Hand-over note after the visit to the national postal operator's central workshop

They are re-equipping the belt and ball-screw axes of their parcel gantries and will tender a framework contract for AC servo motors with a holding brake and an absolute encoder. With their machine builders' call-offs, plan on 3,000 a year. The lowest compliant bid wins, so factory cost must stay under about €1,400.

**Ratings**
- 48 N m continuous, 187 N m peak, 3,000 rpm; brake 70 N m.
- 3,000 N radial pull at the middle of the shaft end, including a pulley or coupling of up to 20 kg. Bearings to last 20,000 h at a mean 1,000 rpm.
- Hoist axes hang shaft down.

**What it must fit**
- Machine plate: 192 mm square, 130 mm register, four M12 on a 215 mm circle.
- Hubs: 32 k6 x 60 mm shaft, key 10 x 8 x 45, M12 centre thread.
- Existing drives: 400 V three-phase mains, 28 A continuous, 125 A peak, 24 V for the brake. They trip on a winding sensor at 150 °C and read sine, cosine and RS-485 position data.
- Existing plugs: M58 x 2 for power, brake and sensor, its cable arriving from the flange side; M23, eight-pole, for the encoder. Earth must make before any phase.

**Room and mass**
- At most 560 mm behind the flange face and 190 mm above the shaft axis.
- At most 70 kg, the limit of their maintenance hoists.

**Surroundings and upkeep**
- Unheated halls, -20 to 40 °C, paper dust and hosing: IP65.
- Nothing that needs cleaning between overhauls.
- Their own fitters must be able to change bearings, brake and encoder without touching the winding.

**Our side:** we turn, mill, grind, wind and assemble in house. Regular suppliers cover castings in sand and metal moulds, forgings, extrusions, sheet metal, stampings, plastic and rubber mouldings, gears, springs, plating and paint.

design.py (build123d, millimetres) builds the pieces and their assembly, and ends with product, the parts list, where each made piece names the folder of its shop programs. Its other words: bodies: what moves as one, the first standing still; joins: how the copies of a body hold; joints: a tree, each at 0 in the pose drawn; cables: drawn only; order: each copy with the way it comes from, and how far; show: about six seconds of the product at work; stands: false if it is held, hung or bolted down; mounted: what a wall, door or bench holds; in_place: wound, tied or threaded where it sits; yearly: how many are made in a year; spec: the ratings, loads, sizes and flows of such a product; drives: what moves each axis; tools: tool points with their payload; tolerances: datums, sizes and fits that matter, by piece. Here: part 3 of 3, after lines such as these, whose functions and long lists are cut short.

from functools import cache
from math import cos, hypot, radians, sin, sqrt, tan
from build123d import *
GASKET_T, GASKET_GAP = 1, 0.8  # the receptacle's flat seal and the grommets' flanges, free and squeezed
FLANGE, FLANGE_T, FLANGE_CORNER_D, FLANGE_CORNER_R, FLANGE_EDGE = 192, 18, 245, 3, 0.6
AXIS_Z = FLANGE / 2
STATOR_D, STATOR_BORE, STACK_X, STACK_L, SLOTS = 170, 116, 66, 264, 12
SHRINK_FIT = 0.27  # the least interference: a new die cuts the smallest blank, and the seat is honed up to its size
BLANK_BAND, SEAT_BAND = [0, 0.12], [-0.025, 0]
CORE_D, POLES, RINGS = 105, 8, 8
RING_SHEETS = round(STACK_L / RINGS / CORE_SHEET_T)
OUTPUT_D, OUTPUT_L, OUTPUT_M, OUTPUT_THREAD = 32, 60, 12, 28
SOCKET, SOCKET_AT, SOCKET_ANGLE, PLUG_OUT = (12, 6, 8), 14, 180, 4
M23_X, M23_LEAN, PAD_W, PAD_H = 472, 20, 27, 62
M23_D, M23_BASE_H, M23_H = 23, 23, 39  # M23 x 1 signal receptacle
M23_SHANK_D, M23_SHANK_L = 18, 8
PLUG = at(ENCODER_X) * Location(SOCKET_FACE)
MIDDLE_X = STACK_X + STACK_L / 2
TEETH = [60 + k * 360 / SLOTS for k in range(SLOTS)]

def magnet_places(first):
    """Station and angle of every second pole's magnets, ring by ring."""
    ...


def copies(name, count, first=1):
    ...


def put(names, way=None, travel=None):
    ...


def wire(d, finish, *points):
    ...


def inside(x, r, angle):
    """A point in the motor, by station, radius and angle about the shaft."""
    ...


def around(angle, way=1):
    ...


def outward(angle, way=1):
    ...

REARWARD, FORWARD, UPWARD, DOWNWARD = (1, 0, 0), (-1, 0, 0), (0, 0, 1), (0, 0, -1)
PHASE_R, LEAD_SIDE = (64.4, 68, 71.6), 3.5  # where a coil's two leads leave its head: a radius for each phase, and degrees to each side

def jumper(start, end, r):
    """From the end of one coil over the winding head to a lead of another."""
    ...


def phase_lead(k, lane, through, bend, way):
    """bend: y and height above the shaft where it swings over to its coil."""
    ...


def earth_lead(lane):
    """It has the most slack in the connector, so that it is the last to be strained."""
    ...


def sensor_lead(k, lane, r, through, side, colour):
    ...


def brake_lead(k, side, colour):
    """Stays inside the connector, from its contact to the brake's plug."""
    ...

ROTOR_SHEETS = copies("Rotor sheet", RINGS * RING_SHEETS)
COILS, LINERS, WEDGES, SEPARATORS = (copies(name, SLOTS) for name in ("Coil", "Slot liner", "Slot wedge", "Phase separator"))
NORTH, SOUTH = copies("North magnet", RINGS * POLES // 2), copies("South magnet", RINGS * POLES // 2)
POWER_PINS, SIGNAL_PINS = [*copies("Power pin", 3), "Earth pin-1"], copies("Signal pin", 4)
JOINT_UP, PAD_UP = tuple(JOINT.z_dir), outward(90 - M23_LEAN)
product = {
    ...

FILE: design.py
    "joins": [
        ["Stator pack-1", "Housing-1", "press"],
        *[[piece, "Shaft-1", "press"] for piece in (*ROTOR_SHEETS, *copies("Rotor end plate", 2), "Front bearing inner ring-1", "Rear bearing inner ring-1", "Brake armature-1", "Output key-1", "Brake key-1")],  # keys are drawn size for size in a P9 keyway
        # the impregnating resin bonds each of these to all that it touches; one or two faces are listed
        ["End insulator-1", "Stator pack-1", "glue"], ["End insulator-2", "Stator pack-1", "glue"],
        *[[coil, piece, "glue"] for coil, liner in zip(COILS, LINERS) for piece in ("End insulator-2", liner)],
        *[[wedge, liner, "glue"] for wedge, liner in zip(WEDGES, LINERS)],
        *[[separator, coil, "glue"] for separator, coil in zip(SEPARATORS, COILS)],
        ["Temperature sensor-1", COILS[0], "glue"],
        # a magnet is glued to every sheet under it, and the bandage to the magnets too; one sheet is listed
        *[[magnet, ROTOR_SHEETS[k // (POLES // 2) * RING_SHEETS + RING_SHEETS // 2], "glue"] for row in (NORTH, SOUTH) for k, magnet in enumerate(row)],
        *[["Bandage-1", plate, "glue"] for plate in copies("Rotor end plate", 2)],
        *[[ring, "Bandage-1", "glue"] for ring in copies("Securing ring", 2)],
        *[[pin, "Housing-1", "press"] for pin in copies("Dowel", 2)], *[[pin, "Rear shield-1", "press"] for pin in copies("Dowel", 2, 3)],
        *[[pin, "Connector insert-1", "press"] for pin in POWER_PINS + SIGNAL_PINS],
        ["Shaft seal-1", "Front shield-1", "press"],
        ["Encoder plug-1", "Encoder body-1", "press"], ["Brake plug-1", "Brake body-1", "press"],  # each is held by its contacts and a latch
        ["Encoder connector barrel-1", "Encoder connector base-1", "press"],  # one bought receptacle, which comes joined and sealed
        ["Rating plate-1", "Housing-1", "glue"], ["Caution label-1", "Housing-1", "glue"],
    ],
    "joints": [{"name": "shaft", "type": "hinge", "on": "stator", "moves": "rotor", "at": [0, 0, AXIS_Z], "axis": [1, 0, 0]}],
    # 40 turns a phase give 1.95 N m an ampere when hot: 48 N m at 25 A, 187 N m at 112 A with saturation; at 3000 rpm, 352 V hot and 384 V cold
    "drives": [{"joint": "shaft", "by": ["Coil-1", "North magnet-1"], "rated": 48, "peak": 187, "speed": 18000, "brake": True}],
    "tools": [{"on": "Shaft-1", "at": [-OUTPUT_L / 2, 0, AXIS_Z], "payload_kg": 20}],  # a pulley or coupling
    # Supplies, all from the drive in its cabinet:
    #   inverter, 3 x 400 to 480 V, 25 A, 112 A peak: power pins 1 to 3, leads of 4 mm2, four coils in series a phase, star point
    #   protective earth: the longer earth pin, ring terminal on its own screw in the housing; base and hood are screwed to it on bare faces
    #   brake output, 24 V DC, 1.3 A: signal pins 2 and 3, keyed plug in the brake's socket; the brake closes when the stop circuit drops it
    #   temperature input, 2 mA: signal pins 1 and 4, KTY84 on a winding head
    #   encoder supply, 7 to 12 V, 60 mA, with sine, cosine and RS-485: M23 receptacle, eight cores, keyed plug
    # Fuses, the overload trip, the stop button and the safe torque-off circuit belong to the cabinet.
    # Jumpers and leads are laced to the winding head before it is impregnated; the cord is not drawn
    "cables": [
        phase_lead(0, 4, (4, 3.5), (20, 60), (-0.4, 0.8, -0.45)), phase_lead(1, -1, (4, -1), (0, 74.5), (-0.65, 0.1, -0.75)), phase_lead(2, -14, (2.5, -6), (-19, 69), (-0.35, -0.9, -0.25)),
        earth_lead(17),
        *[jumper(TEETH[k] + LEAD_SIDE, TEETH[k + 3] - LEAD_SIDE, PHASE_R[k % 3]) for k in range(SLOTS - 3)],
        *[jumper(TEETH[k] + LEAD_SIDE, TEETH[k + 1] + LEAD_SIDE, PHASE_R[k % 3]) for k in (SLOTS - 3, SLOTS - 2)],
        sensor_lead(0, 10, 17, (-4, 3), -2, "white plastic"), sensor_lead(3, 8, 7, (-6, 0), 2, "brown plastic"),
        brake_lead(1, 2, "red plastic"), brake_lead(2, -2, "blue plastic"),
        wire(4, "grey plastic", *[(inside(M23_X, r, 90 - M23_LEAN), outward(90 - M23_LEAN, -1)) for r in (PAD_H + GASKET_GAP + M23_BASE_H - M23_SHANK_L, PAD_H - 7)],
             (inside(M23_X + 2, 39, 92), around(88)), (inside(M23_X + 5, 45, 158), DOWNWARD), (tuple((PLUG * Pos(0, 0, PLUG_OUT)).position), outward(SOCKET_ANGLE, -1))),
    ],
    "order": [
        {"group": "wound stator", "steps": [
            put("Stator pack-1"),
            put(LINERS, REARWARD, 280), put("End insulator-1", FORWARD, 20), put("End insulator-2", REARWARD, 20),
            {"put": COILS, "in_place": "wound"}, put(SEPARATORS, REARWARD, 300), put(WEDGES, REARWARD, 290), put("Temperature sensor-1", REARWARD, 10)]},
        {"group": "rear end", "steps": [
            put("Rear shield-1"), put(copies("Dowel", 2, 3), FORWARD, 20), put("Brake shim-1", FORWARD, 30), put(["Rear bearing inner ring-1", "Rear bearing outer ring-1"], FORWARD, 30),
            put("Bearing cap-1", FORWARD, 20), put(copies("Cap screw", 4), REARWARD, 40), put("Brake body-1", FORWARD, 20), put(copies("Brake screw", 4), REARWARD, 50), put("Shield O ring-2", FORWARD, 60)]},
        {"group": "rotor", "steps": [
            put("Shaft-1"), put("Rotor end plate-1", REARWARD, 410), put("Core key-1", UPWARD, 10), *[put(sheet, REARWARD, 400) for sheet in ROTOR_SHEETS], put("Rotor end plate-2", REARWARD, 140), put("Core shim-1", REARWARD, 130), put("Core circlip-1", REARWARD, 130),
            *[put(name, outward(a), 20) for name, (_, a) in zip(NORTH + SOUTH, magnet_places(0) + magnet_places(1))],
            {"put": ["Bandage-1"], "in_place": "wound"}, put("Securing ring-1", FORWARD, 130), put("Securing ring-2", REARWARD, 130),
            put(["Front bearing inner ring-1", "Front bearing outer ring-1"], FORWARD, 110),
            put("Brake key-1", UPWARD, 20), put("Brake armature-1", REARWARD, 90), put("Brake circlip-1", REARWARD, 50),
            put("@rear end", REARWARD, 80), put("Bearing circlip-1", REARWARD, 20)]},  # a sleeve presses on the bearing's inner ring, through the shield
        {"group": "front end", "steps": [put("Front shield-1"), put("Shield O ring-1", REARWARD, 25), put("Spring shim-1", REARWARD, 35), put("Wave spring-1", REARWARD, 35)]},
        {"group": "encoder", "steps": [put(["Encoder body-1", "Encoder shaft-1"]), put("Torque arm-1", FORWARD, 20), put(copies("Arm screw", 2), FORWARD, 20)]},
        {"group": "cover", "steps": [put("Encoder cover-1"), put("Encoder grommet-1", PAD_UP, 20), put("Receptacle seal-1", PAD_UP, 10), put(["Encoder connector base-1", "Encoder connector barrel-1"], PAD_UP, 20), put(copies("Receptacle screw", 4), PAD_UP, 50)]},
        {"group": "base", "steps": [put("Connector base-1"), put("Base O ring-1", DOWNWARD, 10), put("Joint O ring-1", JOINT_UP, 10)]},
        # the leads are threaded through the circlip and the retainer, and crimped to the loose contacts first
        {"group": "insert", "steps": [put("Connector insert-1"), put(POWER_PINS, REARWARD, 35), put(SIGNAL_PINS, REARWARD, 35), put("Contact retainer-1", REARWARD, 15), put("Insert O ring-1", FORWARD, 30)]},
        {"group": "hood", "steps": [put("Connector hood-1"), put("@insert", REARWARD, 120), put("Insert circlip-1", REARWARD, 85), put("Thread O ring-1", FORWARD, 20)]},
        put("Housing-1"), put("@wound stator", REARWARD, 400),
        put("Lead grommet-1", UPWARD, 20), put("Dowel-1", FORWARD, 15), put("Dowel-2", REARWARD, 15),
        put("@rotor", REARWARD, 520), put(copies("Shield screw", 4, 5), REARWARD, 35),

        put("@front end", FORWARD, 110), put(copies("Shield screw", 4), FORWARD, 40), put("Shaft seal-1", FORWARD, 75),
        put("@base", UPWARD, 10), put(copies("Base screw", 4), UPWARD, 85),
        put("Earth terminal-1", UPWARD, 80), put("Lock washer-1", UPWARD, 80), put("Earth screw-1", UPWARD, 85),
        put("Brake plug-1", UPWARD, 95), put("@hood", JOINT_UP, 30), put(copies("Hood screw", 4), JOINT_UP, 50),
        put("@encoder", REARWARD, 20), put("Encoder screw-1", REARWARD, 60), put(copies("Arm screw", 2, 3), REARWARD, 40),
        put("Cover O ring-1", REARWARD, 45), put("@cover", REARWARD, 45), {"put": ["Encoder plug-1"], "path": [list(outward(SOCKET_ANGLE, 10)), [30, 0, 0]]},
        put("Cover O ring-2", REARWARD, 10), put("Encoder lid-1", REARWARD, 15), put(copies("Cover screw", 4), REARWARD, 60),
        put("Output key-1", UPWARD, 15), put(["Rating plate-1", "Caution label-1"], (0, -1, 0), 10),
    ],
    "show": [{"move": {"shaft": 720}, "seconds": 2}, {"move": {"shaft": 810}, "seconds": 0.7}, {"move": {"shaft": 900}, "seconds": 0.7}, {"move": {"shaft": 0}, "seconds": 2.6}],
    "tolerances": {
        "Housing": {"features": [{"at": [STATOR_D / 2, 0, MIDDLE_X - FLANGE_T], "size": SEAT_BAND}]},
        "Stator pack": {"features": [{"at": [(STATOR_D + SHRINK_FIT) / 2, 0, STACK_L / 2], "size": BLANK_BAND}]},
    },
    "stands": False,
    "mounted": ["Front shield-1"],
    "spec": {
        "grams": 61500, "size": [561, FLANGE, None], "volts": 400, "ip": 65,
        "mates": [["Front shield-1", "PCD 215"], ["Connector hood-1", "M58x2"], ["Shaft-1", "M12"]],
        "loads": [{"joint": "shaft", "newton_metres": 187}, {"on": "Shaft-1", "newtons": 3000, "way": [0, 0, -1], "at": [-OUTPUT_L / 2, 0, AXIS_Z]}],
    },
}
